**Hand-over after the customer visit: remote-controlled building-block knight**

The customer makes construction toys. They have their own plastics shop and an assembly line for small electrics. They want a kit that a child builds into a knight on horseback, which then drives around by remote control. Children from six up like their blocks but tire of models that stand still.

What they need:

- 40,000 kits a year.
- It must join on to the perforated blocks they already sell: 8 mm thick, with 4.7 mm round through holes on an 8 mm square grid.
- The child builds it and takes it apart by hand. A screwdriver is allowed only for the battery compartment. Anything electrical arrives ready-made.
- The built knight stands in a shop display bay 400 mm deep, 220 mm wide and 300 mm high, with lance and shield on.
- Under 500 g with cells.
- It obeys their existing infrared handset (38 kHz): forward, back, left, right. It stops when the signal is lost.
- About 0.2 m/s on average on a hard floor with fresh cells.
- The horse should gallop: a visible bob of at least 2 mm as it rolls. It must not fall over backwards when it starts.
- The shield needs something that a child can spin.
- 6 V from ordinary replaceable cells, at most 2.7 W, and 2 hours of play on a set.
- Toy safety to EN IEC 62115 and ASTM F963. They asked about the battery compartment in particular: it opens only with a tool, and its fastener must not get lost.

Price: 12 euros ex works, without handset, cells or carton. That includes all tools, written off over three years, so they will look hard at how many different parts we draw.

**Design reasoning**

**1. What the knight has to withstand**

The hardest regular load is the gallop. At the 500 g limit each wheel carries at most 0.5 × 9.81 / 2 = 2.5 N and has to lift it twice a turn. The other cases are a start at full torque, a child pressing blocks together, and knocks on the lance.

**2. Two driven wheels and sliding forefeet**

Two separately driven wheels give all four commands. A steered front axle would need a second kind of drive and a linkage, and walking legs would need cranks and many more moulds. The forelegs end in pegs that slide on the floor 128 mm ahead of the axle. I estimate the centre of mass at 25 mm ahead of the axle, so the feet carry about a fifth of the weight and drag little.

I estimate the centre of mass at 100 mm above the floor. At 400 g a forward push of 0.4 × 9.81 × 25 / 100 = 1 N at the tyres is then enough to lift the forefeet. The motors can give up to 2 × 0.07 / 0.022 = 6.4 N as far as the tyres grip, so a hard start can make the horse rear. Two hind struts, 2.6 mm clear of the floor, catch it.

**3. The gallop comes from a block**

An eccentric hub would bob too, but the child could not change it. Instead the 44 mm wheel is concentric, and a five-hole bar is pegged to it 8 mm off the axis. The bar's end pegs reach a radius of 26.8 mm, 4.8 mm past the tyre.

The tyre's size comes from the bob. When one wheel lifts alone, its peg stands 64.8 mm from the middle and the other tyre 55.2 mm, so the middle of the horse rises only 4.8 × 55.2 / 120 = 2.2 mm. A 47 mm tyre would leave 3.3 × 55.2 / 120 = 1.5 mm, which is 0.5 mm short of the 2 mm asked.

A peg meets the floor √(26.8² − 22²) = 15.3 mm from the axle line. Lifting takes 2.5 N × 15.3 mm = 0.038 N·m per wheel.

**4. Pegs moulded into the blocks**

Loose pins would fit the customer's holes, but add dozens of small parts to lose and pack. I mould pegs on the edges of the blocks, 3.25 mm long, so that two can meet in one 8 mm hole. They are staggered between opposite edges.

The 4.6 mm shank only guides. Two narrow ribs measure 4.76 mm across in a 4.7 mm hole and grip by 0.06 mm, at about 14 N a peg. With ribs and holes each held to 0.02 mm the fit stays 0.02 to 0.10 mm tight. At an ordinary 0.05 mm each, some pegs would be loose. This, with the same demand on the hexagon shafts and their bores, is the tightest on the tools.

**5. Few shapes, used often**

The price decides this. One 5 × 11 plate serves as deck, horse's back, torso, rider's back and shield: 200,000 a year from one mould. The five-hole bar serves wheels, chest and lance; the elbow serves forelegs, struts and shield arm.

The lance could be one long moulding, but that needs a large tool for one part. Two 171 mm strips join a bent bar to an 11-hole bar instead. The shield's ring is four equal quarters. Its sprocket is pushed on a hexagon shaft, 4.5 mm over corners, which turns in a 4.7 mm hole.

**6. A gearmotor that fits under the deck**

- A 130-size brushed motor gives 5,000 rpm and 2 mN·m at stall on 6 V. It is the cheap choice, and its life suits a toy.
- Reduction is 4 × 3.5 × 3.5 = 49, so the wheel turns at 102 rpm, or 0.235 m/s unloaded. At an estimated 73% efficiency, stall torque is 0.002 × 49 × 0.73 = 0.07 N·m, 1.8 times what the gallop needs. The gallop's 0.038 N·m is above the 0.025 N·m rated for steady running, but lasts only a moment.
- Two stages of 7:1 would need a wheel of 63 teeth, 31.5 mm across at module 0.5. The case is 24 mm high. A worm would lock when a child pushes the horse.
- The first gear and the output gear share one axis, which keeps the train inside the 44 mm long case.
- At stall the last mesh carries 0.07 / 0.00875 = 8 N. On a 2.9 mm face, with a form factor of about 0.25, that is 8 / (2.9 × 0.5 × 0.25) = 22 MPa. Acetal yields at about 60 MPa, and the gallop's 12 MPa is under its fatigue strength of some 25 MPa.
- The output gear and the wheel's hexagon shaft are one acetal moulding. It runs in a collar of the cover that reaches through the mount, so the tyre's middle is only 5.9 mm outside the middle of the bearing's straight part. While a bar lifts the horse, the load stands 15.5 mm outside it.
- A small plate ties the motor's nose to the centre post and sets the first mesh.

**7. Power and control on the rider's back**

The gearmotors reach 41.7 mm inward from each end of the 91.2 mm deck, so no room is left there for cells. A 60 × 100 × 20 mm box on the rider's back sits almost over the axle and keeps its weight on the wheels. The price is a high centre of mass.

It holds four AAA cells and a board with switch, 0.5 A resettable fuse, controller, receiver and two H-bridges. The receiver looks up through the smoked shell. With both motors stalled the current is 0.45 A.

Each motor's two leads are knotted inside the gearbox, so a pull never reaches the solder. They run in a clear sleeve between the motors and up to keyed plugs, which stand 5.5 mm above the box for finger and thumb.

**8. How the pieces are made**

- Blocks, gearbox and box: injection-moulded ABS. Rims, webs and ties are 1.1 mm to avoid sinks. Most blocks part through their flatted pegs and need no slides; the angle adapter and the bush do.
- Gears and shafts: moulded acetal. The output gear needs two slides, because its hexagon can have no draft.
- Tyres: moulded TPE. Eye domes: clear ABS. Pupils: cut from PVC film.
- Cell contacts: stamped 0.3 mm stainless spring strip, with soldered coil springs.
- Bought: motors, capacitors, steel pins, screws, threaded insert, switch, plugs and sockets.

**9. Order of assembly**

At the factory:
1. Press the pinion on the motor; solder capacitor and leads.
2. Put pins, motor, plate and gears into the case and screw the cover on.
3. Fit insert, contacts and board into the lid and screw the base on.
4. Close the eyes over their pupils and stretch the tyres on.

By the child:
1. Peg the gearmotors under the deck; add mounts, wheels, bars and struts.
2. Build the horse and press it on.
3. Build the rider between his two plates, press him on, then add the box.
4. Add shield and lance, plug in, fit the cells and screw the door.

For service the child reaches cells and plugs. The gearbox stays shut.

**10. Check against the brief**

- Size: met. 351 mm long, 199 mm wide, 269 mm high, in a bay of 400 × 220 × 300 mm.
- Mass: estimated at 400 to 455 g, under 500 g; to be weighed.
- Existing blocks: same holes, grid and thickness; the grip in their holes is to be tested. If those vary by 0.05 mm, some pegs will be loose, so we must first ask the customer for their tolerance.
- Speed: 0.235 m/s unloaded, falling by just over half for a moment as a bar lifts 500 g (0.038 of 0.07 N·m). The average is to be tested.
- Bob: met. 4.8 mm at each wheel. When one wheel lifts alone, the horse rocks sideways and rises 4.8 × 55.2 / 120 = 2.2 mm midway between the wheels, over the 2 mm asked. The bob shrinks toward the forefeet, which stay on the floor.
- Rearing: struts fitted; to be tested.
- Spinning part: met, the sprocket.
- Handset and stop on lost signal: the hardware allows it; to be tested with the controller's program.
- 6 V: met, four cells of 1.5 V. 2.7 W: not shown. Stall takes 6 × 0.45 = 2.7 W, which leaves no margin for fresh cells or for spread between motors. The controller must limit the current, which isn't in the model yet.
- 2 hours: to be tested. At a mean of 0.3 A it takes 0.6 Ah from each cell.
- Battery door: the screw needs a tool and is captive. The standards' tests are still to be done, on the whole toy. The 0.5 A fuse holds at stall, so the controller must also switch off blocked motors.
- Building by hand: one peg is easy, but the rider's back plate has twelve, or 12 × 14 = 170 N at once. Pulling it off takes as much. The child must work a few pegs at a time. To be tested with children; if it is too hard, some of these pegs must lose their ribs.
- Cost: not costed. Tools for 35 moulded shapes, parts and labour must be priced against the 12 euros.

Weak spots still open: the lance is held by two pegs, each 4 mm from the spacer's edge. They resist 2 × 14 × 4 = 112 N·mm, of which the lance's own weight, 61 mm outside that edge, takes about 12. So (112 − 12) / 155 = 0.6 N down on its tip, 155 mm outside it, can lever it off; at the loosest fit, 5 N a peg, 0.2 N can. It comes apart rather than breaks, but needs a wider spacer unless the customer agrees to this. The first gear mesh has an estimated contact ratio of 1.29, and 1.1 at the worst tolerances, so it may be noisy; if it is, the motor plate's bores must be held closer.

design.py (build123d, millimetres) builds the pieces and their assembly, and ends with product, the parts list, where each made piece names the folder of its shop programs. Its other words: bodies: what moves as one, the first standing still; joins: how the copies of a body hold; joints: a tree, each at 0 in the pose drawn; stops: copies that meet at the end of a range; couples: gears, screws, belts and cables; rolls: how it runs on the floor; springs: their two ends; cables: drawn only; order: each copy with the way it comes from, and how far; show: about six seconds of the product at work; along: threaded on before the wire is fixed; wobbles: wheels off centre; yearly: how many are made in a year; spec: the ratings, loads, sizes and flows of such a product; drives: what moves each axis. Part 1 of 2:

FILE: design.py
"""Building block knight robot: a two-wheel, infrared-controlled toy, pegged together from perforated ABS blocks."""
import math
from functools import cache

from build123d import *


# ---- The block system
P = 8  # hole pitch
T = 8  # thickness of plates and bars
EDGE = 5.6  # from the last hole to a block's edge
RIM = 1.1
WEB = 1.1
DRAFT = 1
HOLE_D, RING_D = 4.7, 7
BEARING_D, BEARING_RING_D = 6.6, 9.4  # the wide holes, in which shafts run free
LEAD_IN, LEAD_IN_DEPTH, CHAMFER = 0.2, 0.4, 0.3
PEG_D, PEG_L, PEG_CHAMFER, PEG_FLATS = 4.6, 3.25, 0.25, 4  # the shank only guides, 0.1 free in its hole
# Each peg grips by two opposite ribs, 0.06 tight, which spring the hole's ring oval: about 14 N to push in or pull out.
# Ribs and holes are tuned in the steel to 0.02 each, so the fit stays 0.02 to 0.1 tight, and the grip 5 to 23 N.
RIB_D, RIB_W, RIB_RAMP = 4.76, 0.4, 0.5
PEG_POCKET, PEG_WEB = 2, 1.4
TIE_L, TIE_DROP = 1.6, 0.4  # short ribs from the outer rings to the rim
NOTCH_W, NOTCH_DEPTH = 2.6, 0.45  # in the ends of strips and flat adapters
DIMPLE_D, DIMPLE_DEPTH = 2.8, 0.2
STUD_L, STUD_CHAMFER, STUD_CORE_D = 3.7, 0.6, 2.4  # pegs that stand on a flat face
SOCKET_DEPTH = 3.4
STRIP_T, STRIP_W, STRIP_END, STRIP_CORNER = 4, 14, 5.5, 0.8
ADAPTER_HOLES, ADAPTER_T, ADAPTER_RECESS, ADAPTER_DIMPLE = 7, 4.6, 1.8, (1.5, 3)
ADAPTER_RELIEF = [(21, -6), (30, -6), (30, -0.4), (26, -3.6), (23.4, -3.6)]  # a fingernail lifts the adapter here
ANGLE_T, ANGLE_RAIL, ANGLE_GUSSET, ANGLE_RECESS = 4, 1.4, 3.5, 1.2
ANGLE_UPRIGHT, ANGLE_FOOT = 26, 24.3
BEND_ANGLE, BEND_LONG, BEND_SHORT = 135, 7, 5  # holes on each side of the bend
ELBOW_LONG, ELBOW_SHORT = 10, 4  # holes on each side of the corner
TRIANGLE_ROWS, TRIANGLE_TIP = 4, 35.6
EAR_D, EAR_L, EAR_BEAD_D, EAR_BEAD_L = 4.2, 12, 5.2, 1.6
SEGMENT_R, SEGMENT_W, SEGMENT_GAP = 5 * P, 13, 0.15
CAP_D, CAP_H, CAP_CROWN_D, CAP_CROWN_H, CAP_SHANK, CAP_SLIT = 11, 3, 7.5, 1, 11.5, 1.2
HEX_AF, HEX_BORE_AF = 3.9, 3.96  # shafts, whose corners run 0.2 free in a peg hole, and the bores whose flats guide and drive them
# Such a bore grips by two short ribs, one on each side of its slot, so that a child can push it on and pull it off. Shafts and ribs are tuned to 0.02 each, like the pegs.
HEX_RIB_AF, HEX_RIB_W, HEX_RIB_L = 3.84, 0.8, 2
RELIEF_L, RELIEF_W, HEX_LEAD = 6.3, 1, 0.9  # the slot that lets such a bore give, and the depth of its lead-in
SHORT_SHAFT_L, LONG_SHAFT_L = 32, 56
BUSH_D, BUSH_WAIST_D, BUSH_L, BUSH_FLANGE = 11, 8.2, 7.2, 1.4
SPROCKET_TEETH, SPROCKET_D, SPROCKET_ROOT_D, SPROCKET_TOOTH_T = 12, 54, 41, 2.6
SPROCKET_RIM_D, SPROCKET_RIM, SPROCKET_HOLES, SPROCKET_HOLE_R, SPROCKET_BOSS_D, SPROCKET_DIMPLE_R = 38, 1.7, 6, 12, 8.8, 14.5
END_PLAY = 0.3

# ---- Eyes
EYE_D, EYE_FLOOR, EYE_RIM_H, EYE_STAND = 20.4, 1.4, 1, 1.4
EYE_OFFSET = 2.3  # the peg stands off centre, so that two eyes fit two holes apart
DOME_D, DOME_H, DOME_T, DOME_CROWN = 18.3, 4.6, 1, 0.5
PUPIL_D, PUPIL_T, PUPIL_DROP = 11.5, 0.5, 2.2

# ---- Wheels
TYRE_D, TYRE_W, TYRE_RIBS, TYRE_RIB_DEPTH = 44, 8, 60, 0.5  # the bar's end pegs reach 4.8 past it
TYRE_BORE = 36.1  # stretched 2.5% over the hub
HUB_D, HUB_WALL, HUB_BEAD, HUB_BEAD_W, HUB_BOSS_D = 37, 1.6, 0.4, 1.6, 7.6
WHEEL_GAP = 1.6  # from the motor mount
MOUNT_TOP, MOUNT_BOTTOM = 2 * P + T / 2, -P - 4.4
MOUNT_BORE, MOUNT_RING_D = 7.7, 10.2  # takes the gearmotor's bearing collar

# ---- Gearmotor: z runs inward from the outer face, x along the case toward the motor
CASE_L, CASE_H, CASE_SEAM, CASE_DEPTH, CASE_WALL, CASE_DRAFT = 44, 24, 9, 23.2, 1.4, 0.6
CASE_RAIL_W, CASE_RAIL_H = 4.2, 0.5
CASE_SCREW_X, CASE_SCREW_Y, CASE_SCREW_SEAT, CASE_BOSS_D, CASE_NOTCH = 19.3, 9.3, 2.6, 4.6, 5.2
LEAD_Y, LEAD_NOTCH_W, LEAD_NOTCH_DEPTH, LEAD_D, SLEEVE_D = 5.6, 1.1, 3.4, 1.2, 3.4
KNOT_X, KNOT_Y, KNOT_Z, KNOT_R = 18.6, 3.8, 7.6, 0.7  # a knot in each lead bears on the wall behind its notch, and takes any pull off the solder
MODULE, PRESSURE_ANGLE, BACKLASH = 0.5, 20, 0.1
MOTOR_TEETH, FIRST_TEETH, PINION_TEETH, WHEEL_TEETH = 9, 36, 10, 35  # 4 x 3.5 x 3.5 = 49:1
MOTOR_SHIFT, PINION_SHIFT, MOTOR_ADDENDUM, FIRST_ADDENDUM, PINION_ADDENDUM = 0.5, 0.4, 0.75, 1.05, 0.85
CENTRES = MODULE * (PINION_TEETH + WHEEL_TEETH) / 2
STAGE, FIRST_STAGE = WHEEL_TEETH / PINION_TEETH, FIRST_TEETH / MOTOR_TEETH
OUTPUT_Z, SECOND_Z, FIRST_Z, MOTOR_PINION_Z = (2.7, 5.6), (6.2, 8), (8.6, 10.4), (7.9, 10.5)  # faces of the wheels
POST_TOP, POST_D, POST_RIB_L, THRUST_D, GEAR_PLAY, GEAR_RECESS_D = 10.8, 4.2, 14, 7.6, 0.15, 13.4
PIN_D, PIN_L, PIN_Z, GEAR_BORE = 2, 14, 1, 2.1
GEAR_HUB_D, GATE_POCKET_W, GATE_SINK = 3.75, 1.4, 0.5
JOURNAL_D, JOURNAL_BORE, JOURNAL_L, OUTPUT_HUB_D, OUTPUT_SHAFT_L = 5, 5.15, 5.9, 7, 20.5
COLLAR_D, COLLAR_L, BEARING_LAND = 7.4, 5.2, 3  # the wheel's bearing reaches through the mount, and is straight next to the hub
TONGUE_L, TONGUE_T, TONGUE_H = 3, 1.1, 1.5
MOTOR_Z, MOTOR_D, MOTOR_FLATS, MOTOR_L, MOTOR_CAP_L = 12.5, 20.1, 15.1, 25, 5  # 130 size can
MOTOR_NOSE_D, MOTOR_NOSE_L, MOTOR_TAIL_D, MOTOR_TAIL_L, MOTOR_SHAFT_D, MOTOR_SHAFT_L = 6.15, 1.7, 9.9, 2.3, 2, 9.4
MOTOR_FIT, MOTOR_PLAY, LEAD_ROOM, TERMINAL_Z, TAG_SIZE = 0.05, 0.2, 1.6, 22.5, (0.3, 3.6, 1.7)
PINION_HUB_D, PINION_FLOOR, PINION_BORE, PINION_GUIDE, PINION_GRIP = 3.6, 1, 1.95, 2.02, 3
PLATE_T, PLATE_W, PLATE_BACK, PLATE_FRONT, PLATE_PRESS = 1.5, 14, 4, 5, 0.04  # ties the motor's nose to the first gear's post
CAPACITOR_D, CAPACITOR_L, CAPACITOR_WIRE, CAPACITOR_SPAN = 2.6, 3.8, 0.45, 7.5  # axial ceramic, behind the motor's end cap
CAPACITOR_X, CAPACITOR_Z = CENTRES + 7.2, MOTOR_Z + MOTOR_L + 1.5
HOOD_L, HOOD_W, HOOD_DEPTH, HOOD_WALL = 5.4, 9.2, 3.1, 1.1  # the capacitor's room
SCREW_D, SCREW_PILOT, SCREW_CLEAR, SCREW_HEAD_ROOM, SCREW_LONG, SCREW_SHORT = 2.2, 1.85, 2.5, 4.7, 13, 8

# ---- Control box: z runs backward from the face on the rider's back, y upward
BOX_W, BOX_H, BOX_D, BOX_SEAM, BOX_WALL, BOX_CORNER = 60, 100, 20, 7, 1.3, 2
BOX_PEG_Y = (-3.5 * P, 4.5 * P)
BOX_SCREW_X, BOX_SCREW_Y, BOX_SCREW_SEAT, BOX_BOSS_D = 26.3, 46.3, 3, 5
CELL_D, CELL_L, CELL_PITCH = 10.3, 44.3, 11  # AAA, IEC LR03
CELL_X = [(k - 1.5) * CELL_PITCH for k in range(4)]
CONTACT_T, CONTACT_H, CONTACT_MARGIN, CONTACT_TAIL_W, CONTACT_TAIL_L = 0.3, 11.2, 4.3, 2, 4
BARB, BARB_BITE, BARB_RUN = 0.3, 0.08, (1, 3, 3.6, 4.2)
TAB_W, TAB_L, TAB_ROOT, TAB_ANGLE, TAB_R, TAB_SLOT = 2.4, 2, 6.9, 25, 1.2, 0.6  # meets a cell's plus, or centres a spring
TAB_RISE = CONTACT_T + TAB_R * (1 - math.cos(math.radians(TAB_ANGLE))) + TAB_L * math.sin(math.radians(TAB_ANGLE))
SPRING_WIRE, SPRING_D, SPRING_COILS, SPRING_FREE, SPRING_L = 0.5, 6, 4, 9, 5  # 2.9 to 4 N on cells of 43.3 to 44.5
WELL_W, WELL_L, WELL_BOTTOM = 4 * CELL_PITCH, CONTACT_T + SPRING_L + CELL_L + TAB_RISE, -43
WELL_TOP, CELL_Y, CELL_Z = WELL_BOTTOM + WELL_L, WELL_BOTTOM + WELL_L / 2, BOX_SEAM + CELL_D / 2
DOOR_W, DOOR_BOTTOM, DOOR_TOP, DOOR_Z, DOOR_SLIDE, DOOR_PLAY = 48, -46.4, 17, BOX_D - BOX_WALL, 1.8, 0.2
DOOR_SCREW_Y, HOOK_X, HOOK_W, HOOK_L, HOOK_ROOT = 12, 11, 7, 1.7, 1.3
# The door's screw is captive, as EN IEC 62115 and ASTM F963 ask: driven once through the door's undersize eye, it turns there on its waist, and its thread keeps it in.
DOOR_SCREW_D, DOOR_SCREW_PITCH, DOOR_SCREW_L, DOOR_THREAD_L, DOOR_WAIST_D, DOOR_EYE_D = 2.5, 0.45, 8, 3, 1.8, 2.1
INSERT_D, INSERT_L, INSERT_WELL_D, INSERT_FLOOR, TIP_ROOM_D = 3.5, 4, 4, 0.8, 3  # sunk, so that the thread leaves it before it meets the door
INSERT_Z = BOX_D - DOOR_SCREW_L + DOOR_THREAD_L
BOARD_W, BOARD_H, BOARD_T, BOARD_Y, BOARD_TOP, BOARD_CORNER = 46, 37, 1.6, 28.5, 9.5, 1.5
BOARD_HOLES = [(x, y) for x in (-19, 19) for y in (-14.5, 14.5)]
PANEL_Y, PANEL_W, PANEL_H, PANEL_Z = 1.2, 38, 12, 17.5  # sunk panel of switch and sockets, on the board's axes
SWITCH_SIZE, SWITCH_KNOB, SWITCH_KNOB_H, SWITCH_THROW = (12.7, 6.7, 6.4), 3.9, 5, 2.2  # SS-12D10
SWITCH_PITCH, SWITCH_LEG, SWITCH_HOLE, LEG_L = 4.7, (0.7, 1.2), 1.6, 3.4
SOCKET_X, SOCKET_SIZE, SOCKET_KEY, POLE_PITCH = 13, (5.08, 5.8, 3.2), (2.54, 0.9, 11.7), 2.54  # Molex KK 254
POLE_D, POLE_TOP, POLE_HOLE = 0.64, 10.7, 1.19
PLUG_SIZE, PLUG_GRIP = (5.6, 4.85, 12.8), 0.04  # stands 8 above the panel and 5.5 above the box, for finger and thumb
SUPPLY_AT, SUPPLY_PITCH = (10, -15), 4.2  # on the board

# ---- Where the blocks sit: from the middle of the axle, x to the rider's left, -y forward
DECK_Z = CASE_H / 2 + T / 2
DECK_END = 5 * P + EDGE
FLANK_X, HORSE_Y = 2 * P, -3 * P
FLANK_Z = DECK_Z + T / 2 + EDGE + P
BACK_Z = FLANK_Z + P + EDGE + T / 2
LEG_Y = (-8 * P, -6 * P)
KNEE_Y, KNEE_Z = LEG_Y[-1] - ELBOW_LONG * P, FLANK_Z - 3 * P  # each foreleg sits on both pairs of its adapters
STRUT_X, STRUT_Y = P, 7 * P  # hind struts, which catch the rider if he rears
NECK_Y, NECK_SHAFT_Y = -10 * P, -4 * P
TORSO_Y, TORSO_Z = -4 * P, BACK_Z + T / 2 + EDGE + 5 * P
ARM_Y = TORSO_Y + T / 2 + EDGE
RIDER_BACK_Y, RIDER_BACK_Z = ARM_Y + EDGE + T / 2, TORSO_Z + 3 * P
CHEST_Y, CHEST_Z = TORSO_Y - T / 2 - EDGE, TORSO_Z + 2 * P
FACE_Z = TORSO_Z + 11 * P
SHIELD_ARM_X, SHIELD_ARM_Z = -9 * P, TORSO_Z - P
BRACKET_X, BRACKET_Y = SHIELD_ARM_X - EDGE - T / 2, ARM_Y - 5 * P  # the bracket's long row of holes takes two pegs of the arm
SHIELD_X, SHIELD_Y, SHIELD_Z = BRACKET_X + 2 * P, BRACKET_Y - EDGE - T / 2, TORSO_Z + 2 * P
LANCE_ARM_X, LANCE_ARM_Z = 4 * P, TORSO_Z - 2 * P
WHEEL_X = DECK_END + STRIP_T + WHEEL_GAP + TYRE_W / 2
BOX_Z = RIDER_BACK_Z - P / 2

# ---- Pose
COLLAR_ANGLE, SPROCKET_ANGLE = 42, 23
WHEEL_ANGLES = (-60, -135)  # right and left, about each gearmotor's own axis, with both bars clear of the floor
FOOT_Y, FOOT_Z = KNEE_Y + PEG_D / 2 - PEG_CHAMFER, KNEE_Z - ELBOW_SHORT * P - EDGE - PEG_L
LEAN = math.degrees(math.acos(TYRE_D / 2 / math.hypot(FOOT_Y, FOOT_Z)) - math.atan2(-FOOT_Y, -FOOT_Z))  # tyres and forefeet on the floor

BASE = (Align.CENTER, Align.CENTER, Align.MIN)


def polar(length, angle):
    return length * math.cos(math.radians(angle)), length * math.sin(math.radians(angle))


def corners(x, y):
    return [(i * x, j * y) for i in (-1, 1) for j in (-1, 1)]


def row(count):
    return [(k - (count - 1) / 2) * P for k in range(count)]


# ---- Features that many pieces share


def boss(d, root, tip, mode=Mode.ADD, taper=DRAFT):
    """A round boss, or a cored hole, from z = root to z = tip, where it is d across."""
    radii = (d / 2 + abs(tip - root) * math.tan(math.radians(taper)), d / 2)
    with Locations((0, 0, (root + tip) / 2)):
        if taper:
            Cone(*(radii if tip > root else radii[::-1]), abs(tip - root), mode=mode)
        else:
            Cylinder(d / 2, abs(tip - root), mode=mode)


def pilot(mouth, floor):
    """The cored hole in which a tapping screw cuts its thread."""
    boss(SCREW_PILOT - 2 * abs(floor - mouth) * math.tan(math.radians(CASE_DRAFT)), mouth, floor, Mode.SUBTRACT, CASE_DRAFT)


def lead_in(d, mouth, inward, depth=CHAMFER):
    """A chamfer on the hole of diameter d that opens at z = mouth and runs up (inward = 1) or down (-1)."""
    boss(d, mouth, mouth + inward * depth, Mode.SUBTRACT, taper=45)


def drafted(outline, rise, mode=Mode.ADD, taper=DRAFT):
    """Extrudes a level sketch up or down, narrowing by the draft as it goes."""
    prisms = []
    for island in outline.faces():
        with BuildPart() as prism:
            extrude(island, amount=rise, dir=(0, 0, 1))
            if taper:
                walls = [face for face in prism.faces() if abs(face.normal_at().Z) < 0.5]
                draft(walls, Plane(island.center(), z_dir=(0, 0, rise)), taper)
        prisms.append(prism.part)
    add(prisms, mode=mode)


def pad(width, height, root, tip, at=((0, 0),), radius=0, mode=Mode.ADD, taper=DRAFT):
    """Rectangular pads, or pockets, from z = root, where they have their size, to z = tip."""
    with BuildSketch(Plane.XY.offset(root)) as outline:
        with Locations(*at):
            RectangleRounded(width, height, radius) if radius else Rectangle(width, height)
    drafted(outline.sketch, tip - root, mode, taper)


def tongues(length, root, at):
    """Tongues that set one half of a case in the other, with a lead-in all round."""
    pad(length, TONGUE_T, root, root + TONGUE_H - CHAMFER, at, taper=0)
    pad(length, TONGUE_T, root + TONGUE_H - CHAMFER, root + TONGUE_H, at, taper=45)


def end_notches(length, root, tip):
    """A shallow V in the middle of both ends of a strip."""
    with BuildSketch(Plane.XY.offset(root)) as notches:
        with PolarLocations(length / 2, 2):
            Polygon((-NOTCH_DEPTH, 0), (NOTCH_DEPTH, -NOTCH_W), (NOTCH_DEPTH, NOTCH_W), align=None)
    extrude(notches.sketch, amount=tip - root, dir=(0, 0, 1), mode=Mode.SUBTRACT)


@cache
def stud(length=PEG_L, lead=PEG_CHAMFER):
    """A face peg along +z, with its two gripping ribs on x."""
    with BuildPart() as part:
        with BuildSketch(Plane.XZ):
            Polygon((0, 0), (RIB_D / 2, 0), (RIB_D / 2, length - lead - RIB_RAMP), (PEG_D / 2 - 0.05, length - lead), (0, length - lead), align=None)
        revolve(axis=Axis.Z)
        Box(2 * RIB_D, RIB_W, length, align=BASE, mode=Mode.INTERSECT)
        Cylinder(PEG_D / 2, length, align=BASE)
        chamfer(part.faces().sort_by(Axis.Z)[-1].edges(), lead)
    return part.part


@cache
def peg():
    """An edge peg along +x, flatted and cored on both faces; its ribs lie in the block's plane."""
    with BuildPart() as part:
        with Locations(Plane.YZ.offset(-RIM / 2)):
            add(stud(PEG_L + RIM / 2))
        Box(4 * PEG_L, 2 * RIB_D, PEG_FLATS, mode=Mode.INTERSECT)
        with Locations(*[((PEG_L - RIM) / 2 + 0.05, 0, side * (PEG_WEB + PEG_D) / 2) for side in (-1, 1)]):
            Box(PEG_POCKET + 0.1, PEG_POCKET, PEG_D, mode=Mode.SUBTRACT)
    return part.part


@cache
def bore(length, d=HOLE_D, lead=LEAD_IN):
    """A peg hole about z = 0: from each mouth a lead-in and a straight seat, then draft down to where the two core pins meet."""
    seat = min(PEG_L, length / 2)
    with BuildPart() as part:
        boss(d, length / 2, length / 2 - seat, taper=0)
        if seat < length / 2:
            with BuildSketch(Plane.XY.offset(length / 2 - seat)) as floor:
                Circle(d / 2)
            drafted(floor.sketch, seat - length / 2, taper=2 * DRAFT)
        with Locations((0, 0, length / 2 - LEAD_IN_DEPTH)):
            Cone(d / 2, d / 2 + lead, LEAD_IN_DEPTH, align=BASE)
        mirror(about=Plane.XY)
    return part.part


@cache
def hex_bore(length):
    """The bore of bushes, hubs and sprocket about z = 0, with its two gripping ribs on y, its slot and a lead-in at both mouths."""
    with BuildPart() as part:
        with BuildSketch():
            RegularPolygon(HEX_BORE_AF / 2, 6, major_radius=False)
        extrude(amount=length / 2)
        with BuildSketch(Plane.YZ):
            Polygon((HEX_RIB_AF / 2, 0), (HEX_BORE_AF / 2, 0), (HEX_BORE_AF / 2, HEX_RIB_L / 2 + RIB_RAMP), (HEX_RIB_AF / 2, HEX_RIB_L / 2), align=None)
            mirror(about=Plane.YZ)
        extrude(amount=HEX_RIB_W / 2, both=True, mode=Mode.SUBTRACT)
        with Locations((0, 0, length / 2 - HEX_LEAD)):
            Cone(HEX_BORE_AF / 2 - 0.1, HOLE_D / 2 + LEAD_IN, HEX_LEAD, align=BASE)
        pad(RELIEF_L, RELIEF_W, length / 2, 0)
        mirror(about=Plane.XY)
    return part.part


def socket():
    """A blind peg hole that opens downward at z = 0."""
    boss(HOLE_D, 0, SOCKET_DEPTH, Mode.SUBTRACT, taper=0)
    Cone(HOLE_D / 2 + LEAD_IN, HOLE_D / 2, LEAD_IN_DEPTH, align=BASE, mode=Mode.SUBTRACT)


def perforate(outline, holes, bearings=(), thick=T, bearing_d=BEARING_D, bearing_ring_d=BEARING_RING_D):
    """The body of a block about z = 0: a rim round a middle web, and a ring round each hole."""
    small = [at for at in holes if at not in bearings]
    with BuildSketch(Plane.XY.offset(thick / 2)) as recess:
        add(outline)
        offset(amount=-RIM, kind=Kind.INTERSECTION)
    drafted(outline, thick / 2)
    drafted(recess.sketch, (WEB - thick) / 2, Mode.SUBTRACT)
    with Locations(*small):
        boss(RING_D, 0, thick / 2)
    if bearings:
        with Locations(*bearings):
            boss(bearing_ring_d, 0, thick / 2)
            boss(bearing_d, thick / 2, 0, Mode.SUBTRACT)
    mirror(about=Plane.XY)
    with Locations(*small):
        add(bore(thick), mode=Mode.SUBTRACT)


def pegs(*sites):
    """Edge pegs, each given by the hole that it stands beside and the angle at which it points."""
    with Locations(*[Location(Vector(at) + Vector(polar(EDGE, angle)), angle) for at, angle in sites]):
        add(peg())


def ties(*sites):
    """Short ribs from ring to rim, each given by its hole and the angle at which it runs."""
    places = [Location(Vector(at) + Vector(polar(RING_D / 2 + 0.5, angle)), angle) for at, angle in sites]
    with BuildSketch() as ribs:
        with Locations(*places):
            Rectangle(TIE_L, RIM)
    for side in (-1, 1):
        drafted(ribs.sketch, side * (T / 2 - TIE_DROP))


def polygon(points):
    with BuildSketch() as outline:
        Polygon(*points, align=None)
    return outline.sketch


def grid_block(columns, rows, bearings=(), ends=None, plain=()):
    """A plate or bar. Its pegs are staggered from one edge to the opposite one. plain: where the lower edge has none."""
    xs, ys = row(columns), row(rows)
    with BuildSketch() as outline:
        Rectangle(2 * (xs[-1] + EDGE), 2 * (ys[-1] + EDGE))
    perforate(outline.sketch, [(x, y) for x in xs for y in ys], bearings)
    if ends is None:
        ends = [((xs[-1], y), 0) for y in ys[::2]] + [((xs[0], y), 180) for y in ys[1::2]]
    pegs(*[((x, ys[-1]), 90) for x in xs[::2]], *[((x, ys[0]), -90) for x in xs[1::2] if x not in plain], *ends)


# ---- Blocks


def make_plate_5x11():
    with BuildPart() as part:
        grid_block(11, 5, bearings=[(-5 * P, 0), (5 * P, 0), (0, -2 * P), (0, 2 * P)])
    return part.part


def make_plate_3x11():
    with BuildPart() as part:
        grid_block(11, 3, bearings=[(0, 0)], plain=[0])  # leaves room for the deck's front peg
    return part.part


def make_plate_5x5():
    with BuildPart() as part:
        grid_block(5, 5)
        ties(*[((x, side * 2 * P), side * 90) for x in row(5) for side in (-1, 1)])
    return part.part


def make_plate_3x5():
    with BuildPart() as part:
        grid_block(5, 3, bearings=[(0, -P)])
        ties(*[((x, y), angle) for x, angle in ((2 * P, 0), (-2 * P, 180)) for y in row(3)])
    return part.part


def make_bar_5():
    with BuildPart() as part:
        ends = [((2 * P, 0), 0), ((-2 * P, 0), 180)]
        grid_block(5, 1, ends=ends)
        ties(*ends)
    return part.part


def make_bar_11():
    with BuildPart() as part:
        grid_block(11, 1, bearings=[(0, 0)])
    return part.part


def make_cheek():
    with BuildPart() as part:
        grid_block(5, 1, ends=[])
        with Locations(Plane.YZ.offset(2 * P + EDGE)):
            boss(EAR_D, -RIM / 2, EAR_L, taper=0)
            with Locations((0, 0, EAR_L - EAR_BEAD_L)):
                Cone(EAR_D / 2, EAR_BEAD_D / 2, EAR_BEAD_L, align=BASE)
        chamfer(part.faces().sort_by(Axis.X)[-1].edges(), PEG_CHAMFER)
    return part.part


def angled_block(angle, long, short, bearings):
    """Two arms that meet in the hole at the origin: the long one along +x. Gives the holes of both."""
    along, across = Vector(polar(1, angle)), Vector(polar(EDGE, angle - 90))
    inner = Vector(EDGE / math.tan(math.radians(angle / 2)), EDGE)
    tip = along * (short * P + EDGE)
    long_arm, short_arm = [(k * P, 0) for k in range(long + 1)], [polar(k * P, angle) for k in range(short + 1)]
    outline = polygon([-inner, (long * P + EDGE, -EDGE), (long * P + EDGE, EDGE), inner, tip + across, tip - across])
    perforate(outline, long_arm + short_arm[1:], bearings)
    return long_arm, short_arm


def make_bent_bar():
    with BuildPart() as part:
        long, short = angled_block(BEND_ANGLE, BEND_LONG, BEND_SHORT, [(4 * P, 0), polar(3 * P, BEND_ANGLE)])
        pegs(*[(at, 90) for at in long[2::2]], *[(at, -90) for at in long[1::2]], (long[-1], 0))
        pegs(*[(at, BEND_ANGLE - 90) for at in short[2::2]], *[(at, BEND_ANGLE + 90) for at in short[1::2]], (short[-1], BEND_ANGLE))
    return part.part


def make_elbow():
    with BuildPart() as part:
        long, short = angled_block(90, ELBOW_LONG, ELBOW_SHORT, [(6 * P, 0), polar(2 * P, 90)])
        pegs(*[(at, -90) for at in long[::2]], *[(at, 90) for at in long[3::2]])
        pegs(*[(at, 180) for at in short[::2]], (short[3], 0), (short[-1], 90))
    return part.part


def make_triangle():
    base = TRIANGLE_ROWS * P  # x + y along the long side
    blunt = base - TRIANGLE_TIP
    outline = polygon([(-EDGE, -EDGE), (TRIANGLE_TIP, -EDGE), (TRIANGLE_TIP, blunt), (blunt, TRIANGLE_TIP), (-EDGE, TRIANGLE_TIP)])
    with BuildPart() as part:
        perforate(outline, [(i * P, j * P) for i in range(TRIANGLE_ROWS) for j in range(TRIANGLE_ROWS - i)])
        with BuildSketch() as scallops:
            with Locations(*[(k * P + 0.5, base - k * P + 0.5) for k in range(TRIANGLE_ROWS + 1)]):
                Circle(RING_D / 2)
            add(offset(outline, amount=-RIM / 2, kind=Kind.INTERSECTION, mode=Mode.PRIVATE), mode=Mode.INTERSECT)
        drafted(scallops.sketch, T / 2)
        drafted(scallops.sketch, -T / 2)
        middle = Vector(base / 2, base / 2) - Vector(polar(EDGE, 45))
        pegs(*[((k * P, 0), -90) for k in (0, 2, 4)], *[((0, k * P), 180) for k in (1, 3)])
        pegs(*[(middle + Vector(polar(k * P, -45)), 45) for k in (-2, 0, 2)])
    return part.part


def strip(count):
    length = (count - 1) * P + 2 * STRIP_END
    with BuildSketch() as outline:
        RectangleRounded(length, STRIP_W, STRIP_CORNER + RIM / 2)
    perforate(outline.sketch, [(x, 0) for x in row(count)], thick=STRIP_T)
    end_notches(length, -STRIP_T / 2, STRIP_T / 2)


def make_strip_5():
    with BuildPart() as part:
        strip(5)
    return part.part


def make_strip_21():
    with BuildPart() as part:
        strip(21)
    return part.part


def make_ring_segment():
    middle = Vector(polar(SEGMENT_R, 45))
    ends = [(P, SEGMENT_R), (SEGMENT_R, P)]
    with BuildSketch() as outline:
        Circle(SEGMENT_R + SEGMENT_W / 2)
        Circle(SEGMENT_R - SEGMENT_W / 2, mode=Mode.SUBTRACT)
        with Locations((SEGMENT_GAP, SEGMENT_GAP)):
            Rectangle(2 * SEGMENT_R, 2 * SEGMENT_R, align=Align.MIN, mode=Mode.INTERSECT)
    with BuildPart() as part:
        perforate(outline.sketch, ends + [tuple(middle + Vector(polar(k * P, -45))) for k in (-1, 0, 1)], thick=STRIP_T)
        with BuildSketch():  # two ribs from each end ring to the end
            with Locations(*[(P / 2 + RIM / 2, SEGMENT_R + side * 3) for side in (-1, 1)]):
                Rectangle(P - RIM / 2, RIM)
            with Locations(*[(SEGMENT_R + side * 3, P / 2 + RIM / 2) for side in (-1, 1)]):
                Rectangle(RIM, P - RIM / 2)
            with Locations(*ends):
                Circle(HOLE_D / 2 + 2 * LEAD_IN, mode=Mode.SUBTRACT)
        extrude(amount=STRIP_T / 2, both=True)
    return part.part


def make_flat_adapter():
    """Sockets in the face z = 0, pegs on the other."""
    length, xs = (ADAPTER_HOLES - 1) * P + 2 * EDGE, row(ADAPTER_HOLES)
    with BuildPart() as part:
        pad(length, 2 * EDGE, 0, ADAPTER_T)
        pad(length - 2 * RIM, 2 * (EDGE - RIM), 0, ADAPTER_RECESS, mode=Mode.SUBTRACT)
        with Locations(*[(x, 0) for x in xs]):
            boss(RING_D, ADAPTER_RECESS, 0)
            socket()
        with BuildSketch(Plane.XY.offset(ADAPTER_T)):
            Polygon(*ADAPTER_RELIEF, align=None)
            Polygon(*ADAPTER_RELIEF, align=None, rotation=180)
        extrude(amount=-ADAPTER_RECESS, dir=(0, 0, 1), mode=Mode.SUBTRACT)
        end_notches(length, 0, ADAPTER_T)
        with Locations(ADAPTER_DIMPLE):
            boss(DIMPLE_D, ADAPTER_T, ADAPTER_T - DIMPLE_DEPTH, Mode.SUBTRACT, taper=45)
        with Locations(*[(x, 0, ADAPTER_T) for x in xs[::2]]):
            add(stud(STUD_L, STUD_CHAMFER))
            boss(STUD_CORE_D, SOCKET_DEPTH - ADAPTER_T, STUD_L - 1.4, Mode.SUBTRACT)
    return part.part


def make_angle_adapter():
    """The upright lies on z = 0 and runs along +x; the foot lies on x = 0 and runs along +z."""
    upright, foot = [EDGE + k * P for k in range(3)], [T / 2 + k * P for k in range(3)]
    slope = math.tan(math.radians(DRAFT))
    with BuildPart() as part:
        with BuildSketch(Plane.XZ):
            Polygon((0, 0), (ANGLE_UPRIGHT, 0), (ANGLE_UPRIGHT - ANGLE_T * slope, ANGLE_T), (ANGLE_T + ANGLE_GUSSET, ANGLE_T),
                    (ANGLE_T, ANGLE_T + ANGLE_GUSSET), (ANGLE_T - ANGLE_FOOT * slope, ANGLE_FOOT), (0, ANGLE_FOOT), align=None)
        extrude(amount=EDGE, both=True)
        pad(4 * ANGLE_UPRIGHT, 2 * EDGE, 0, ANGLE_FOOT, mode=Mode.INTERSECT)
        with BuildSketch(Plane.XY.offset(ANGLE_FOOT)) as channel:  # channel between the foot's two rails
            with Locations((ANGLE_T - ANGLE_RECESS - 0.5, 0)):
                Rectangle(ANGLE_T + ANGLE_GUSSET, 2 * (EDGE - ANGLE_RAIL), align=(Align.MIN, Align.CENTER))
        drafted(channel.sketch, ANGLE_T - ANGLE_FOOT, Mode.SUBTRACT)
        with BuildSketch(Plane.XY.offset(ANGLE_T)) as marks:  # seat for a nut, and the mark of the upright
            with Locations((upright[1], 0)):
                RegularPolygon(EDGE - ANGLE_RAIL, 6, major_radius=False)
            with Locations((upright[2], 0)):
                RegularPolygon(2, 3)
        drafted(marks.sketch, -ANGLE_RECESS, Mode.SUBTRACT)
        with Locations((upright[1], 0)):
            boss(HOLE_D, 0, ANGLE_T, Mode.SUBTRACT, taper=0)
        with Locations(Plane.YZ * Pos(0, foot[1])):
            boss(HOLE_D, 0, ANGLE_T, Mode.SUBTRACT, taper=0)
        with Locations(*[Location((x, 0, 0), (180, 0, 0)) for x in upright[::2]], *[Location((0, 0, z), (0, -90, 0)) for z in foot[::2]]):
            add(stud())
            boss(STUD_CORE_D, PEG_L, 0, Mode.SUBTRACT)
    return part.part


def make_motor_mount():
    half = 2 * P + EDGE
    with BuildPart() as part:
        outline = polygon([(-half, MOUNT_BOTTOM), (half, MOUNT_BOTTOM), (half, MOUNT_TOP + 0.1), (-half, MOUNT_TOP + 0.1)])
        perforate(outline, [(x, y) for x in row(5) for y in (-P, 0, P, 2 * P)], [(0, 0)], STRIP_T, MOUNT_BORE, MOUNT_RING_D)
        with Locations(*[Plane.XZ.offset(-MOUNT_BOTTOM) * Pos(x, 0) for x in (-2 * P, 2 * P)]):
            boss(STRIP_T - 0.1, -RIM / 2, PEG_L, taper=0)
    return part.part


# ---- Pins, shafts, sprocket and wheels


def make_cap_pin():
    """Along x: the head stands on x = 0 and the split shank points to -x."""
    with BuildPart() as part:
        with BuildSketch():
            Polygon((0, 0), (CAP_H + CAP_CROWN_H, 0), (CAP_H + CAP_CROWN_H - 0.1, CAP_CROWN_D / 2 - 0.3), (CAP_H, CAP_CROWN_D / 2),
                    (CAP_H - 0.1, CAP_D / 2 - 0.4), (CAP_H - 0.5, CAP_D / 2), (0.1, CAP_D / 2), (0, HOLE_D / 2 + LEAD_IN), align=None)
        revolve(axis=Axis.X)
        with Locations(Plane((0, 0, 0), x_dir=(0, 1, 0), z_dir=(-1, 0, 0))):
            add(stud(CAP_SHANK, STUD_CHAMFER))
        with BuildSketch():
            with Locations((-CAP_SHANK / 2, 0)):
                SlotOverall(CAP_SHANK - 3, CAP_SLIT)
        extrude(amount=PEG_D, both=True, mode=Mode.SUBTRACT)
    return part.part


def shaft(length):
    with BuildSketch(Plane.YZ) as section:
        RegularPolygon(HEX_AF / 2, 6, major_radius=False)
    extrude(section.sketch, amount=length / 2, both=True)
    chamfer(edges().filter_by(Axis.X, reverse=True), 0.4)


def make_short_shaft():
    with BuildPart() as part:
        shaft(SHORT_SHAFT_L)
    return part.part


def make_long_shaft():
    with BuildPart() as part:
        shaft(LONG_SHAFT_L)
    return part.part


def make_bush():
    with BuildPart() as part:
        with BuildSketch(Plane.XZ):
            Polygon((0, 0), (BUSH_WAIST_D / 2, 0), (BUSH_WAIST_D / 2, BUSH_L / 2 - BUSH_FLANGE - 0.2), (BUSH_D / 2, BUSH_L / 2 - BUSH_FLANGE),
                    (BUSH_D / 2, BUSH_L / 2 - 0.3), (BUSH_D / 2 - 0.3, BUSH_L / 2), (0, BUSH_L / 2), align=None)
        revolve(axis=Axis.Z)
        mirror(about=Plane.XY)
        add(hex_bore(BUSH_L), mode=Mode.SUBTRACT)
    return part.part


def make_sprocket():
    step = 360 / SPROCKET_TEETH
    with BuildPart() as part:
        with BuildSketch() as teeth:
            Polygon(*[polar(d / 2, k * step + turn) for k in range(SPROCKET_TEETH) for d, turn in ((SPROCKET_ROOT_D, 0), (SPROCKET_D, step / 2))], align=None)
            fillet(teeth.vertices(), 1.2)
        extrude(amount=SPROCKET_TOOTH_T / 2)
        boss(SPROCKET_RIM_D, 0, T / 2)
        boss(SPROCKET_RIM_D - 2 * SPROCKET_RIM, T / 2, WEB / 2, Mode.SUBTRACT)
        boss(SPROCKET_BOSS_D, 0, T / 2)
        with PolarLocations(SPROCKET_HOLE_R, SPROCKET_HOLES):
            boss(SPROCKET_BOSS_D, 0, T / 2)
        with PolarLocations(SPROCKET_RIM_D / 2 - SPROCKET_RIM - 0.5, SPROCKET_HOLES):
            Box(2, RIM, T / 2 - 0.3, align=BASE)
        mirror(about=Plane.XY)
        with PolarLocations(SPROCKET_HOLE_R, SPROCKET_HOLES):
            add(bore(T), mode=Mode.SUBTRACT)
        add(hex_bore(T), mode=Mode.SUBTRACT)
        with PolarLocations(SPROCKET_DIMPLE_R, SPROCKET_HOLES // 2, 90):
            boss(DIMPLE_D, -WEB / 2, DIMPLE_DEPTH - WEB / 2, Mode.SUBTRACT, taper=45)
    return part.part


def make_wheel_hub():
    """The closed outer face looks to -z."""
    half = TYRE_W / 2
    with BuildPart() as part:
        boss(HUB_D, 0, half)
        boss(HUB_D + 2 * HUB_BEAD, 0, HUB_BEAD_W / 2)
        mirror(about=Plane.XY)
        boss(HUB_D - 2 * HUB_WALL, half, HUB_WALL - half, Mode.SUBTRACT)
        boss(SPROCKET_BOSS_D, HUB_WALL - half, half)
        with Locations(*corners(P, P)):
            boss(HUB_BOSS_D, HUB_WALL - half, half)
        with Locations(*corners(P, P)):
            add(bore(TYRE_W), mode=Mode.SUBTRACT)
        add(hex_bore(TYRE_W), mode=Mode.SUBTRACT)
    return part.part


def make_tyre():
    half, groove = TYRE_W / 2, 360 / TYRE_RIBS
    with BuildPart() as part:
        with BuildSketch():
            Polygon(*[polar(TYRE_D / 2 - depth, (k + at) * groove) for k in range(TYRE_RIBS)
                      for at, depth in ((0, 0), (0.55, 0), (0.68, TYRE_RIB_DEPTH), (0.87, TYRE_RIB_DEPTH))], align=None)
        extrude(amount=half)
        with BuildSketch(Plane.XZ):
            Polygon((TYRE_BORE / 2 + HUB_BEAD, 0), (TYRE_D / 2 + 0.1, 0), (TYRE_D / 2 + 0.1, half - 0.9), (TYRE_D / 2 - 0.8, half),
                    (TYRE_BORE / 2, half), (TYRE_BORE / 2 + 0.07, HUB_BEAD_W / 2 + 0.3), (TYRE_BORE / 2 + HUB_BEAD, HUB_BEAD_W / 2), align=None)
        revolve(axis=Axis.Z, mode=Mode.INTERSECT)
        mirror(about=Plane.XY)
    return part.part


# ---- Eyes


def make_eye_back():
    """The floor on which the pupil slides is z = 0."""
    with BuildPart() as part:
        boss(EYE_D, -EYE_FLOOR, EYE_RIM_H)
        boss(DOME_D + 0.1, EYE_RIM_H, 0, Mode.SUBTRACT)
        with Locations((0, -EYE_OFFSET, -EYE_FLOOR)):
            boss(RING_D, 0, -EYE_STAND)
            with PolarLocations(5, 8):
                Box(4, 1, 2 * (EYE_STAND - 0.4))
            with Locations(Location((0, 0, -EYE_STAND), (180, 0, 0))):
                add(stud())
                boss(STUD_CORE_D, PEG_L, -EYE_STAND, Mode.SUBTRACT)
    return part.part


def make_eye_dome():
    with BuildPart() as part:
        with BuildSketch(Plane.XZ):
            with BuildLine():
                for r, h in ((DOME_D / 2, DOME_H), (DOME_D / 2 - DOME_T, DOME_H - DOME_T)):
                    Line((0, h), (DOME_CROWN, h))
                    Spline((DOME_CROWN, h), (0.7 * r, 0.73 * h), (r, 0), tangents=[(1, 0), (0.05, -1)])
                Line((0, DOME_H), (0, DOME_H - DOME_T))
                Line((DOME_D / 2, 0), (DOME_D / 2 - DOME_T, 0))
            make_face()
        revolve(axis=Axis.Z)
    return part.part


def make_pupil():
    with BuildPart() as part:
        Cylinder(PUPIL_D / 2, PUPIL_T, align=BASE)
    return part.part


# ---- Gearmotor


def teeth(count, shift, faces, addendum=1.0):
    """Involute spur teeth between two faces, with a tooth on +x."""
    pitch, pressure = MODULE * count / 2, math.radians(PRESSURE_ANGLE)
    base, root, tip = pitch * math.cos(pressure), pitch + MODULE * (shift - 1.25), pitch + MODULE * (shift + addendum)
    thick = MODULE * (math.pi / 2 + 2 * shift * math.tan(pressure)) - BACKLASH / 2

    def half_angle(r):
        roll = math.acos(min(base / r, 1))
        return math.degrees(thick / (2 * pitch) + math.tan(pressure) - pressure - math.tan(roll) + roll)

    start = max(base, root)
    radii = [start, (2 * start + tip) / 3 + 0.1, tip]
    with BuildSketch(Plane.XY.offset(faces[0])) as outline:
        with BuildLine():
            for k in range(count):
                angle, ahead = 360 * k / count, 360 * (k + 1) / count
                up, down = ([polar(r, angle + side * half_angle(r)) for r in radii] for side in (-1, 1))
                ThreePointArc(*up)
                Line(up[-1], down[-1])
                ThreePointArc(*down[::-1])
                gap = [polar(root, angle + half_angle(start)), polar(root, ahead - half_angle(start))] if root < base else []
                Polyline(down[0], *gap, polar(start, ahead - half_angle(start)))
        make_face()
    extrude(outline.sketch, amount=faces[1] - faces[0], dir=(0, 0, 1))


def make_motor_pinion():
    """Its bore guides the motor's shaft, then grips it; the shaft's tip stops on the floor, with the teeth 0.3 clear of the motor's nose."""
    floor = MOTOR_Z - MOTOR_SHAFT_L
    with BuildPart() as part:
        teeth(MOTOR_TEETH, MOTOR_SHIFT, MOTOR_PINION_Z, MOTOR_ADDENDUM)
        boss(PINION_HUB_D, MOTOR_PINION_Z[0], floor - PINION_FLOOR, taper=CASE_DRAFT)
        boss(PINION_BORE, floor, MOTOR_PINION_Z[1], Mode.SUBTRACT, taper=0)
        boss(PINION_GUIDE, floor + PINION_GRIP, MOTOR_PINION_Z[1], Mode.SUBTRACT, taper=0)
        lead_in(PINION_GUIDE, MOTOR_PINION_Z[1], -1)
    return part.part


def make_first_gear():
    with BuildPart() as part:
        teeth(FIRST_TEETH, -MOTOR_SHIFT, FIRST_Z, FIRST_ADDENDUM)
        teeth(PINION_TEETH, PINION_SHIFT, (OUTPUT_Z[1] + GEAR_PLAY, FIRST_Z[0]), PINION_ADDENDUM)
        boss(THRUST_D, FIRST_Z[1], POST_TOP - GEAR_PLAY)
        boss(GEAR_BORE, 0, POST_TOP, Mode.SUBTRACT, taper=0)
        lead_in(GEAR_BORE, POST_TOP - GEAR_PLAY, -1)
    return part.part


def make_second_gear():
    with BuildPart() as part:
        teeth(WHEEL_TEETH, -PINION_SHIFT, SECOND_Z)
        teeth(PINION_TEETH, PINION_SHIFT, (OUTPUT_Z[0] - 0.1, SECOND_Z[0]), PINION_ADDENDUM)
        boss(GEAR_RECESS_D, SECOND_Z[1], SECOND_Z[0] + WEB, Mode.SUBTRACT)
        boss(GEAR_HUB_D, SECOND_Z[0], POST_TOP - GEAR_PLAY, taper=0)
        boss(GEAR_BORE, 0, POST_TOP, Mode.SUBTRACT, taper=0)
        lead_in(GEAR_BORE, POST_TOP - GEAR_PLAY, -1)
        pad(GEAR_HUB_D, GATE_POCKET_W, POST_TOP, POST_TOP - GEAR_PLAY - GATE_SINK, [(GEAR_HUB_D / 2, 0)], mode=Mode.SUBTRACT)  # keeps the gate's scar off the post
    return part.part


def make_output_gear():
    """One moulding with the wheel's hexagon shaft."""
    with BuildPart() as part:
        with BuildSketch():
            RegularPolygon(HEX_AF / 2, 6, major_radius=False)
        extrude(amount=-OUTPUT_SHAFT_L)
        chamfer(part.faces().sort_by(Axis.Z)[0].edges(), 0.4)
        boss(JOURNAL_D, CHAMFER - JOURNAL_L, OUTPUT_Z[0], taper=0)
        boss(JOURNAL_D - 2 * CHAMFER, CHAMFER - JOURNAL_L, -JOURNAL_L, taper=45)  # leads into the cover, and is the shoulder on which the hub stops
        boss(OUTPUT_HUB_D, CASE_WALL + GEAR_PLAY, OUTPUT_Z[1], taper=0)
        teeth(WHEEL_TEETH, -PINION_SHIFT, OUTPUT_Z)
        boss(GEAR_BORE, SECOND_Z[0], 0, Mode.SUBTRACT, taper=0)
        lead_in(GEAR_BORE, OUTPUT_Z[1], -1)
        boss(1.3, -OUTPUT_SHAFT_L, 4 - OUTPUT_SHAFT_L, Mode.SUBTRACT)
    return part.part


def case_shell(root, tip):
    """The gearmotor's outside, with a rail along the top and bottom of both ends."""
    pad(CASE_L, CASE_H, root, tip, taper=CASE_DRAFT)
    pad(CASE_L + 2 * CASE_RAIL_H, CASE_RAIL_W, root, tip, [(0, side * (CASE_H - CASE_RAIL_W) / 2) for side in (-1, 1)], taper=CASE_DRAFT)


def make_gearbox_cover():
    inside = (CASE_L - 2 * CASE_WALL, CASE_H - 2 * CASE_WALL)
    screws = corners(CASE_SCREW_X, CASE_SCREW_Y)
    with BuildPart() as part:
        for face in (0, CASE_SEAM):
            case_shell(EDGE, face)
        pad(*inside, CASE_SEAM, CASE_WALL, mode=Mode.SUBTRACT, taper=CASE_DRAFT)
        block = CASE_NOTCH + CASE_WALL - 1  # behind each screw's notch
        pad(block, block, CASE_WALL, CASE_SCREW_SEAT + CASE_WALL, corners(CASE_L / 2 - 1 - block / 2, CASE_H / 2 - 1 - block / 2), taper=0)
        with Locations(*screws):
            boss(CASE_BOSS_D, CASE_WALL, CASE_SEAM, taper=CASE_DRAFT)
            for mouth in (0, CASE_SEAM):
                boss(SCREW_CLEAR, mouth, EDGE, Mode.SUBTRACT, CASE_DRAFT)
        pad(2 * CASE_NOTCH, 2 * CASE_NOTCH, 0, CASE_SCREW_SEAT, corners(CASE_L / 2, CASE_H / 2), 2, Mode.SUBTRACT, taper=0)
        pad(3.4, 1.6, CASE_WALL, CASE_SEAM, corners(CASE_SCREW_X - CASE_BOSS_D / 2 - 1.6, inside[1] / 2 - 0.45), taper=CASE_DRAFT)
        tongues(TONGUE_L, CASE_SEAM, corners(CASE_SCREW_X - CASE_BOSS_D / 2 - 1.6, (inside[1] - TONGUE_T) / 2 - 0.1))
        with Locations((CENTRES + 2, -5.5), (CENTRES + 2, 5.5)):  # posts that keep the motor and its plate in
            boss(2.6, CASE_WALL, MOTOR_Z - PLATE_T - MOTOR_PLAY)
        with Locations((-CENTRES, 0)):
            boss(4, CASE_WALL, OUTPUT_Z[0] - 0.1 - GEAR_PLAY)
            boss(PIN_D + 0.06, OUTPUT_Z[0], PIN_Z - 0.05, Mode.SUBTRACT, taper=0)
            lead_in(PIN_D + 0.06, OUTPUT_Z[0] - 0.1 - GEAR_PLAY, -1, LEAD_IN_DEPTH)
        boss(COLLAR_D, 0, -COLLAR_L)
        boss(JOURNAL_BORE, -COLLAR_L, BEARING_LAND - COLLAR_L, Mode.SUBTRACT, taper=0)
        boss(JOURNAL_BORE, CASE_WALL, BEARING_LAND - COLLAR_L, Mode.SUBTRACT, CASE_DRAFT)
        lead_in(JOURNAL_BORE, CASE_WALL, -1)
        with Locations(*[Location((x, y, 0), (180, 0, 0)) for x, y in corners(P, P)]):
            add(stud())
            boss(STUD_CORE_D, PEG_L, 0, Mode.SUBTRACT)
        with Locations(*[Location((x, y, EDGE), math.copysign(90, y)) for x, y in corners(2 * P, CASE_H / 2)],
                       Location((CASE_L / 2, 0, EDGE)), Location((-CASE_L / 2, 0, EDGE), 180)):
            add(peg())
    return part.part


def can_outline(z, grow=0.0, lead_room=0.0):
    """The motor can's section in the case, grown all round, and further on the side of the leads."""
    with BuildSketch(Plane.XY.offset(z)) as outline:
        with Locations((CENTRES + lead_room / 2, 0)):
            Rectangle(MOTOR_FLATS + 2 * grow + lead_room, 2 * MOTOR_D)
        with Locations((CENTRES, 0)):
            Circle(MOTOR_D / 2 + grow, mode=Mode.INTERSECT)
        if lead_room:
            with Locations((CENTRES + (MOTOR_FLATS / 2 + grow + lead_room) / 2, 0)):
                RectangleRounded(MOTOR_FLATS / 2 + grow + lead_room, 2 * (LEAD_Y + LEAD_D + grow), 0.5 + grow)
    return outline.sketch


def make_gearbox_case():
    floor, seat = CASE_DEPTH - CASE_WALL, MOTOR_Z + MOTOR_L
    grow, mouth_grow = (MOTOR_FIT + (seat - z) * math.tan(math.radians(CASE_DRAFT)) for z in (floor, CASE_SEAM))
    hood = [(CENTRES + MOTOR_FLATS / 2 + LEAD_ROOM - grow - HOOD_L / 2, 0)]
    with BuildPart() as part:
        case_shell(CASE_SEAM, CASE_DEPTH)
        drafted(can_outline(floor, grow + 1.2, LEAD_ROOM - grow), seat + CASE_WALL - floor, taper=CASE_DRAFT)
        with Locations((CENTRES, 0)):
            boss(MOTOR_TAIL_D + 2.6, seat, seat + MOTOR_TAIL_L + 1.3)
        pad(HOOD_L + 2 * HOOD_WALL, HOOD_W + 2 * HOOD_WALL, seat, seat + HOOD_DEPTH + HOOD_WALL, hood, 1.5)
        pad(CASE_L - 2 * CASE_WALL, CASE_H - 2 * CASE_WALL, CASE_SEAM, floor, mode=Mode.SUBTRACT, taper=CASE_DRAFT)
        with Locations(*corners(CASE_SCREW_X, CASE_SCREW_Y)):
            boss(CASE_BOSS_D, floor, CASE_SEAM, taper=CASE_DRAFT)
            pilot(CASE_SEAM, CASE_SCREW_SEAT + SCREW_LONG + 1)
        with Locations((0, 0), (-CENTRES, 0)):
            boss(POST_D, floor, POST_TOP, taper=CASE_DRAFT)
        # ribs brace both posts each way, and seat the motor plate
        pad(CENTRES - 3, 1.2, floor, MOTOR_Z, [(-CENTRES / 2, 0)], taper=CASE_DRAFT)
        pad(1.2, POST_RIB_L, floor, MOTOR_Z, [(0, 0), (-CENTRES, 0)], taper=CASE_DRAFT)
        with Locations((0, 0), (-CENTRES, 0)):
            boss(PIN_D - 0.025, POST_TOP, PIN_Z + PIN_L, Mode.SUBTRACT, taper=0)
            lead_in(PIN_D - 0.025, POST_TOP, 1)
        # the can passes clear of the screw bosses: the motor is located by its tail here, and by its nose in the motor plate
        drafted(can_outline(CASE_SEAM, mouth_grow), floor - CASE_SEAM, Mode.SUBTRACT, CASE_DRAFT)
        drafted(can_outline(floor, grow, LEAD_ROOM - grow), seat - floor, Mode.SUBTRACT, CASE_DRAFT)
        with Locations((CENTRES, 0)):
            boss(MOTOR_TAIL_D + 2 * MOTOR_FIT, seat, seat + MOTOR_TAIL_L + 0.2, Mode.SUBTRACT)
        pad(HOOD_L, HOOD_W, seat, seat + HOOD_DEPTH, hood, 0.5, Mode.SUBTRACT)
        pad(3, LEAD_NOTCH_W, CASE_SEAM, CASE_SEAM + LEAD_NOTCH_DEPTH, [(CASE_L / 2 - 0.5, side * LEAD_Y) for side in (-1, 1)], mode=Mode.SUBTRACT)
    return part.part

def make_motor_plate():
    """Pressed on the centre post and on the motor's nose, it sets the first mesh within 0.1: a contact ratio of 1.29, and 1.1 at the worst."""
    with BuildPart() as part:
        with BuildSketch():
            with Locations(((CENTRES + PLATE_FRONT - PLATE_BACK) / 2, 0)):
                RectangleRounded(PLATE_BACK + CENTRES + PLATE_FRONT, PLATE_W, 2)
        extrude(amount=PLATE_T / 2, both=True)
        for x, d in ((0, POST_D), (CENTRES, MOTOR_NOSE_D)):
            with Locations((x, 0)):
                add(bore(PLATE_T, d - PLATE_PRESS, CHAMFER), mode=Mode.SUBTRACT)
    return part.part


def make_motor_can():
    """Bought: drawn steel can with its two ferrite magnets and front bush; placed as in the gearbox."""
    end = MOTOR_Z + MOTOR_L - MOTOR_CAP_L
    with BuildPart() as part:
        extrude(can_outline(MOTOR_Z), amount=end - MOTOR_Z)
        extrude(can_outline(MOTOR_Z + 0.6, -0.6), amount=3, mode=Mode.SUBTRACT)
        with Locations((CENTRES, 0)):
            boss(13.4, MOTOR_Z + 0.6, end, Mode.SUBTRACT, taper=0)
            boss(MOTOR_NOSE_D, MOTOR_Z, MOTOR_Z - MOTOR_NOSE_L, taper=0)
            boss(MOTOR_SHAFT_D + 0.06, 0, end, Mode.SUBTRACT, taper=0)
    return part.part


def make_motor_end_cap():
    """Bought: brush holder with the rear bush, and two solder tags that lie on its flat."""
    start, end = MOTOR_Z + MOTOR_L - MOTOR_CAP_L, MOTOR_Z + MOTOR_L
    with BuildPart() as part:
        extrude(can_outline(start), amount=MOTOR_CAP_L)
        extrude(can_outline(start, -1.2), amount=MOTOR_CAP_L - 1, mode=Mode.SUBTRACT)
        with Locations((CENTRES, 0)):
            boss(MOTOR_TAIL_D, end, end + MOTOR_TAIL_L, taper=0)
            boss(MOTOR_SHAFT_D + 0.06, start, end + MOTOR_TAIL_L, Mode.SUBTRACT, taper=0)
        with Locations(*[(CENTRES + (MOTOR_FLATS + TAG_SIZE[0]) / 2, side * (LEAD_Y - 1), MOTOR_Z + TERMINAL_Z) for side in (-1, 1)]):
            Box(*TAG_SIZE)
    return part.part


def make_motor_rotor():
    """Bought: shaft, three wound poles and commutator, about its own axis."""
    with BuildPart() as part:
        boss(12.6, MOTOR_Z + 5, MOTOR_Z + 14, taper=0)
        boss(9.5, MOTOR_Z + 2, MOTOR_Z + 17, taper=0)
        with PolarLocations(5, 3):
            Box(6, 1.6, 2 * (MOTOR_Z + MOTOR_L), mode=Mode.SUBTRACT)
        boss(3.6, MOTOR_Z + 0.7, MOTOR_Z + MOTOR_L - 1.1, taper=0)
        boss(MOTOR_SHAFT_D, MOTOR_Z - MOTOR_SHAFT_L, MOTOR_Z + MOTOR_L + MOTOR_TAIL_L - 0.3, taper=0)
        chamfer(part.faces().sort_by(Axis.Z)[0].edges(), 0.2)
    return part.part


def make_capacitor():
    """Bought: axial ceramic capacitor along y; its legs are bent forward onto the motor's tags."""
    x, z = CENTRES + MOTOR_FLATS / 2 + TAG_SIZE[0] + CAPACITOR_WIRE / 2 - CAPACITOR_X, MOTOR_Z + TERMINAL_Z - TAG_SIZE[2] / 2 - CAPACITOR_Z
    leg = [(x, CAPACITOR_SPAN / 2, z), (x, CAPACITOR_SPAN / 2, 0), (0, CAPACITOR_SPAN / 2 - 1.2, 0)]
    with BuildPart() as part:
        with BuildLine() as wire:
            FilletPolyline(*leg, *[(x, -y, z) for x, y, z in leg[::-1]], radius=0.5)
        with BuildSketch(Plane(leg[0])):
            Circle(CAPACITOR_WIRE / 2)
        sweep(path=wire.wire())
        Cylinder(CAPACITOR_D / 2, CAPACITOR_L, rotation=(90, 0, 0))
    return part.part


def make_gear_pin():
    with BuildPart() as part:
        Cylinder(PIN_D / 2, PIN_L, align=BASE)
        chamfer(part.edges().filter_by(GeomType.CIRCLE), 0.2)
    return part.part


def make_screw(length):
    with BuildPart() as part:
        with BuildSketch(Plane.XZ):
            Polygon((0, -length), (0.2, -length), (SCREW_D / 2, 1.76 - length), (SCREW_D / 2, 0), (2.1, 0), (2.1, 1.06), (1.4, 1.83), (0, 1.83), align=None)
        revolve(axis=Axis.Z)
        with Locations((0, 0, 1.83)):
            Box(2.2, 0.5, 1.6, mode=Mode.SUBTRACT)
            Box(0.5, 2.2, 1.6, mode=Mode.SUBTRACT)
    return part.part


def make_door_screw():
    """Bought: captive pan-head screw, threaded at its tip and waisted above."""
    run_out = DOOR_THREAD_L - DOOR_SCREW_L
    with BuildPart() as part:
        with BuildSketch(Plane.XZ):
            Polygon((0, -DOOR_SCREW_L), (DOOR_SCREW_D / 2 - CHAMFER, -DOOR_SCREW_L), (DOOR_SCREW_D / 2, CHAMFER - DOOR_SCREW_L), (DOOR_SCREW_D / 2, run_out),
                    (DOOR_WAIST_D / 2, run_out), (DOOR_WAIST_D / 2, 0), (2.5, 0), (2.5, 0.94), (1.45, 2.1), (0, 2.1), align=None)
        revolve(axis=Axis.Z)
        with Locations((0, 0, 2.1)):
            Box(2.6, 0.6, 2.4, mode=Mode.SUBTRACT)
            Box(0.6, 2.6, 2.4, mode=Mode.SUBTRACT)
    return part.part


def make_door_insert():
    with BuildPart() as part:
        boss(INSERT_D, 0, -INSERT_L, taper=0)
        boss(DOOR_SCREW_D, 0, -INSERT_L, Mode.SUBTRACT, taper=0)
    return part.part


# ---- Control box


def make_box_base():
    sockets = [(side * 3 * P, y) for side in (-1, 1) for y in row(10)]
    with BuildPart() as part:
        pad(BOX_W, BOX_H, BOX_SEAM, 0, radius=BOX_CORNER)
        pad(BOX_W - 2 * BOX_WALL, BOX_H - 2 * BOX_WALL, BOX_SEAM, BOX_WALL, radius=1, mode=Mode.SUBTRACT)
        with Locations(*sockets):
            boss(HOLE_D + 2.3, BOX_WALL, SOCKET_DEPTH + 1.1)
            socket()
        with Locations(*corners(BOX_SCREW_X, BOX_SCREW_Y)):
            boss(SCREW_HEAD_ROOM + 2.2, BOX_WALL, BOX_SCREW_SEAT + BOX_WALL, taper=0)
            boss(BOX_BOSS_D, BOX_WALL, BOX_SEAM)
            boss(SCREW_HEAD_ROOM, 0, BOX_SCREW_SEAT, Mode.SUBTRACT)
            boss(SCREW_CLEAR, 0, BOX_SEAM, Mode.SUBTRACT, taper=0)
        pad(10, 1.6, BOX_WALL, BOX_SEAM, [(0, side * (BOX_H / 2 - BOX_WALL - 0.6)) for side in (-1, 1)])
        tongues(8, BOX_SEAM, [(0, side * ((BOX_H - TONGUE_T) / 2 - BOX_WALL - 0.1)) for side in (-1, 1)])
        pad(12, 3.5, 0, 0.5, [(side * 2 * P, -BOX_SCREW_Y + 1) for side in (-1, 1)], mode=Mode.SUBTRACT, taper=0)
        with Locations(*[Location((side * 2 * P, y, 0), (180, 0, 0)) for side in (-1, 1) for y in BOX_PEG_Y]):
            add(stud())
            boss(STUD_CORE_D, PEG_L, 0, Mode.SUBTRACT)
    return part.part


def contact_seats():
    """x, y, width and the way that it faces, for the three bridges and then the two end contacts."""
    bridge, end = CELL_PITCH + 2 * CONTACT_MARGIN, 2 * CONTACT_MARGIN
    return [(-CELL_PITCH, WELL_BOTTOM, bridge, 1), (CELL_PITCH, WELL_BOTTOM, bridge, 1), (0, WELL_TOP, bridge, -1),
            (CELL_X[0], WELL_TOP, end, -1), (CELL_X[-1], WELL_TOP, end, -1)]
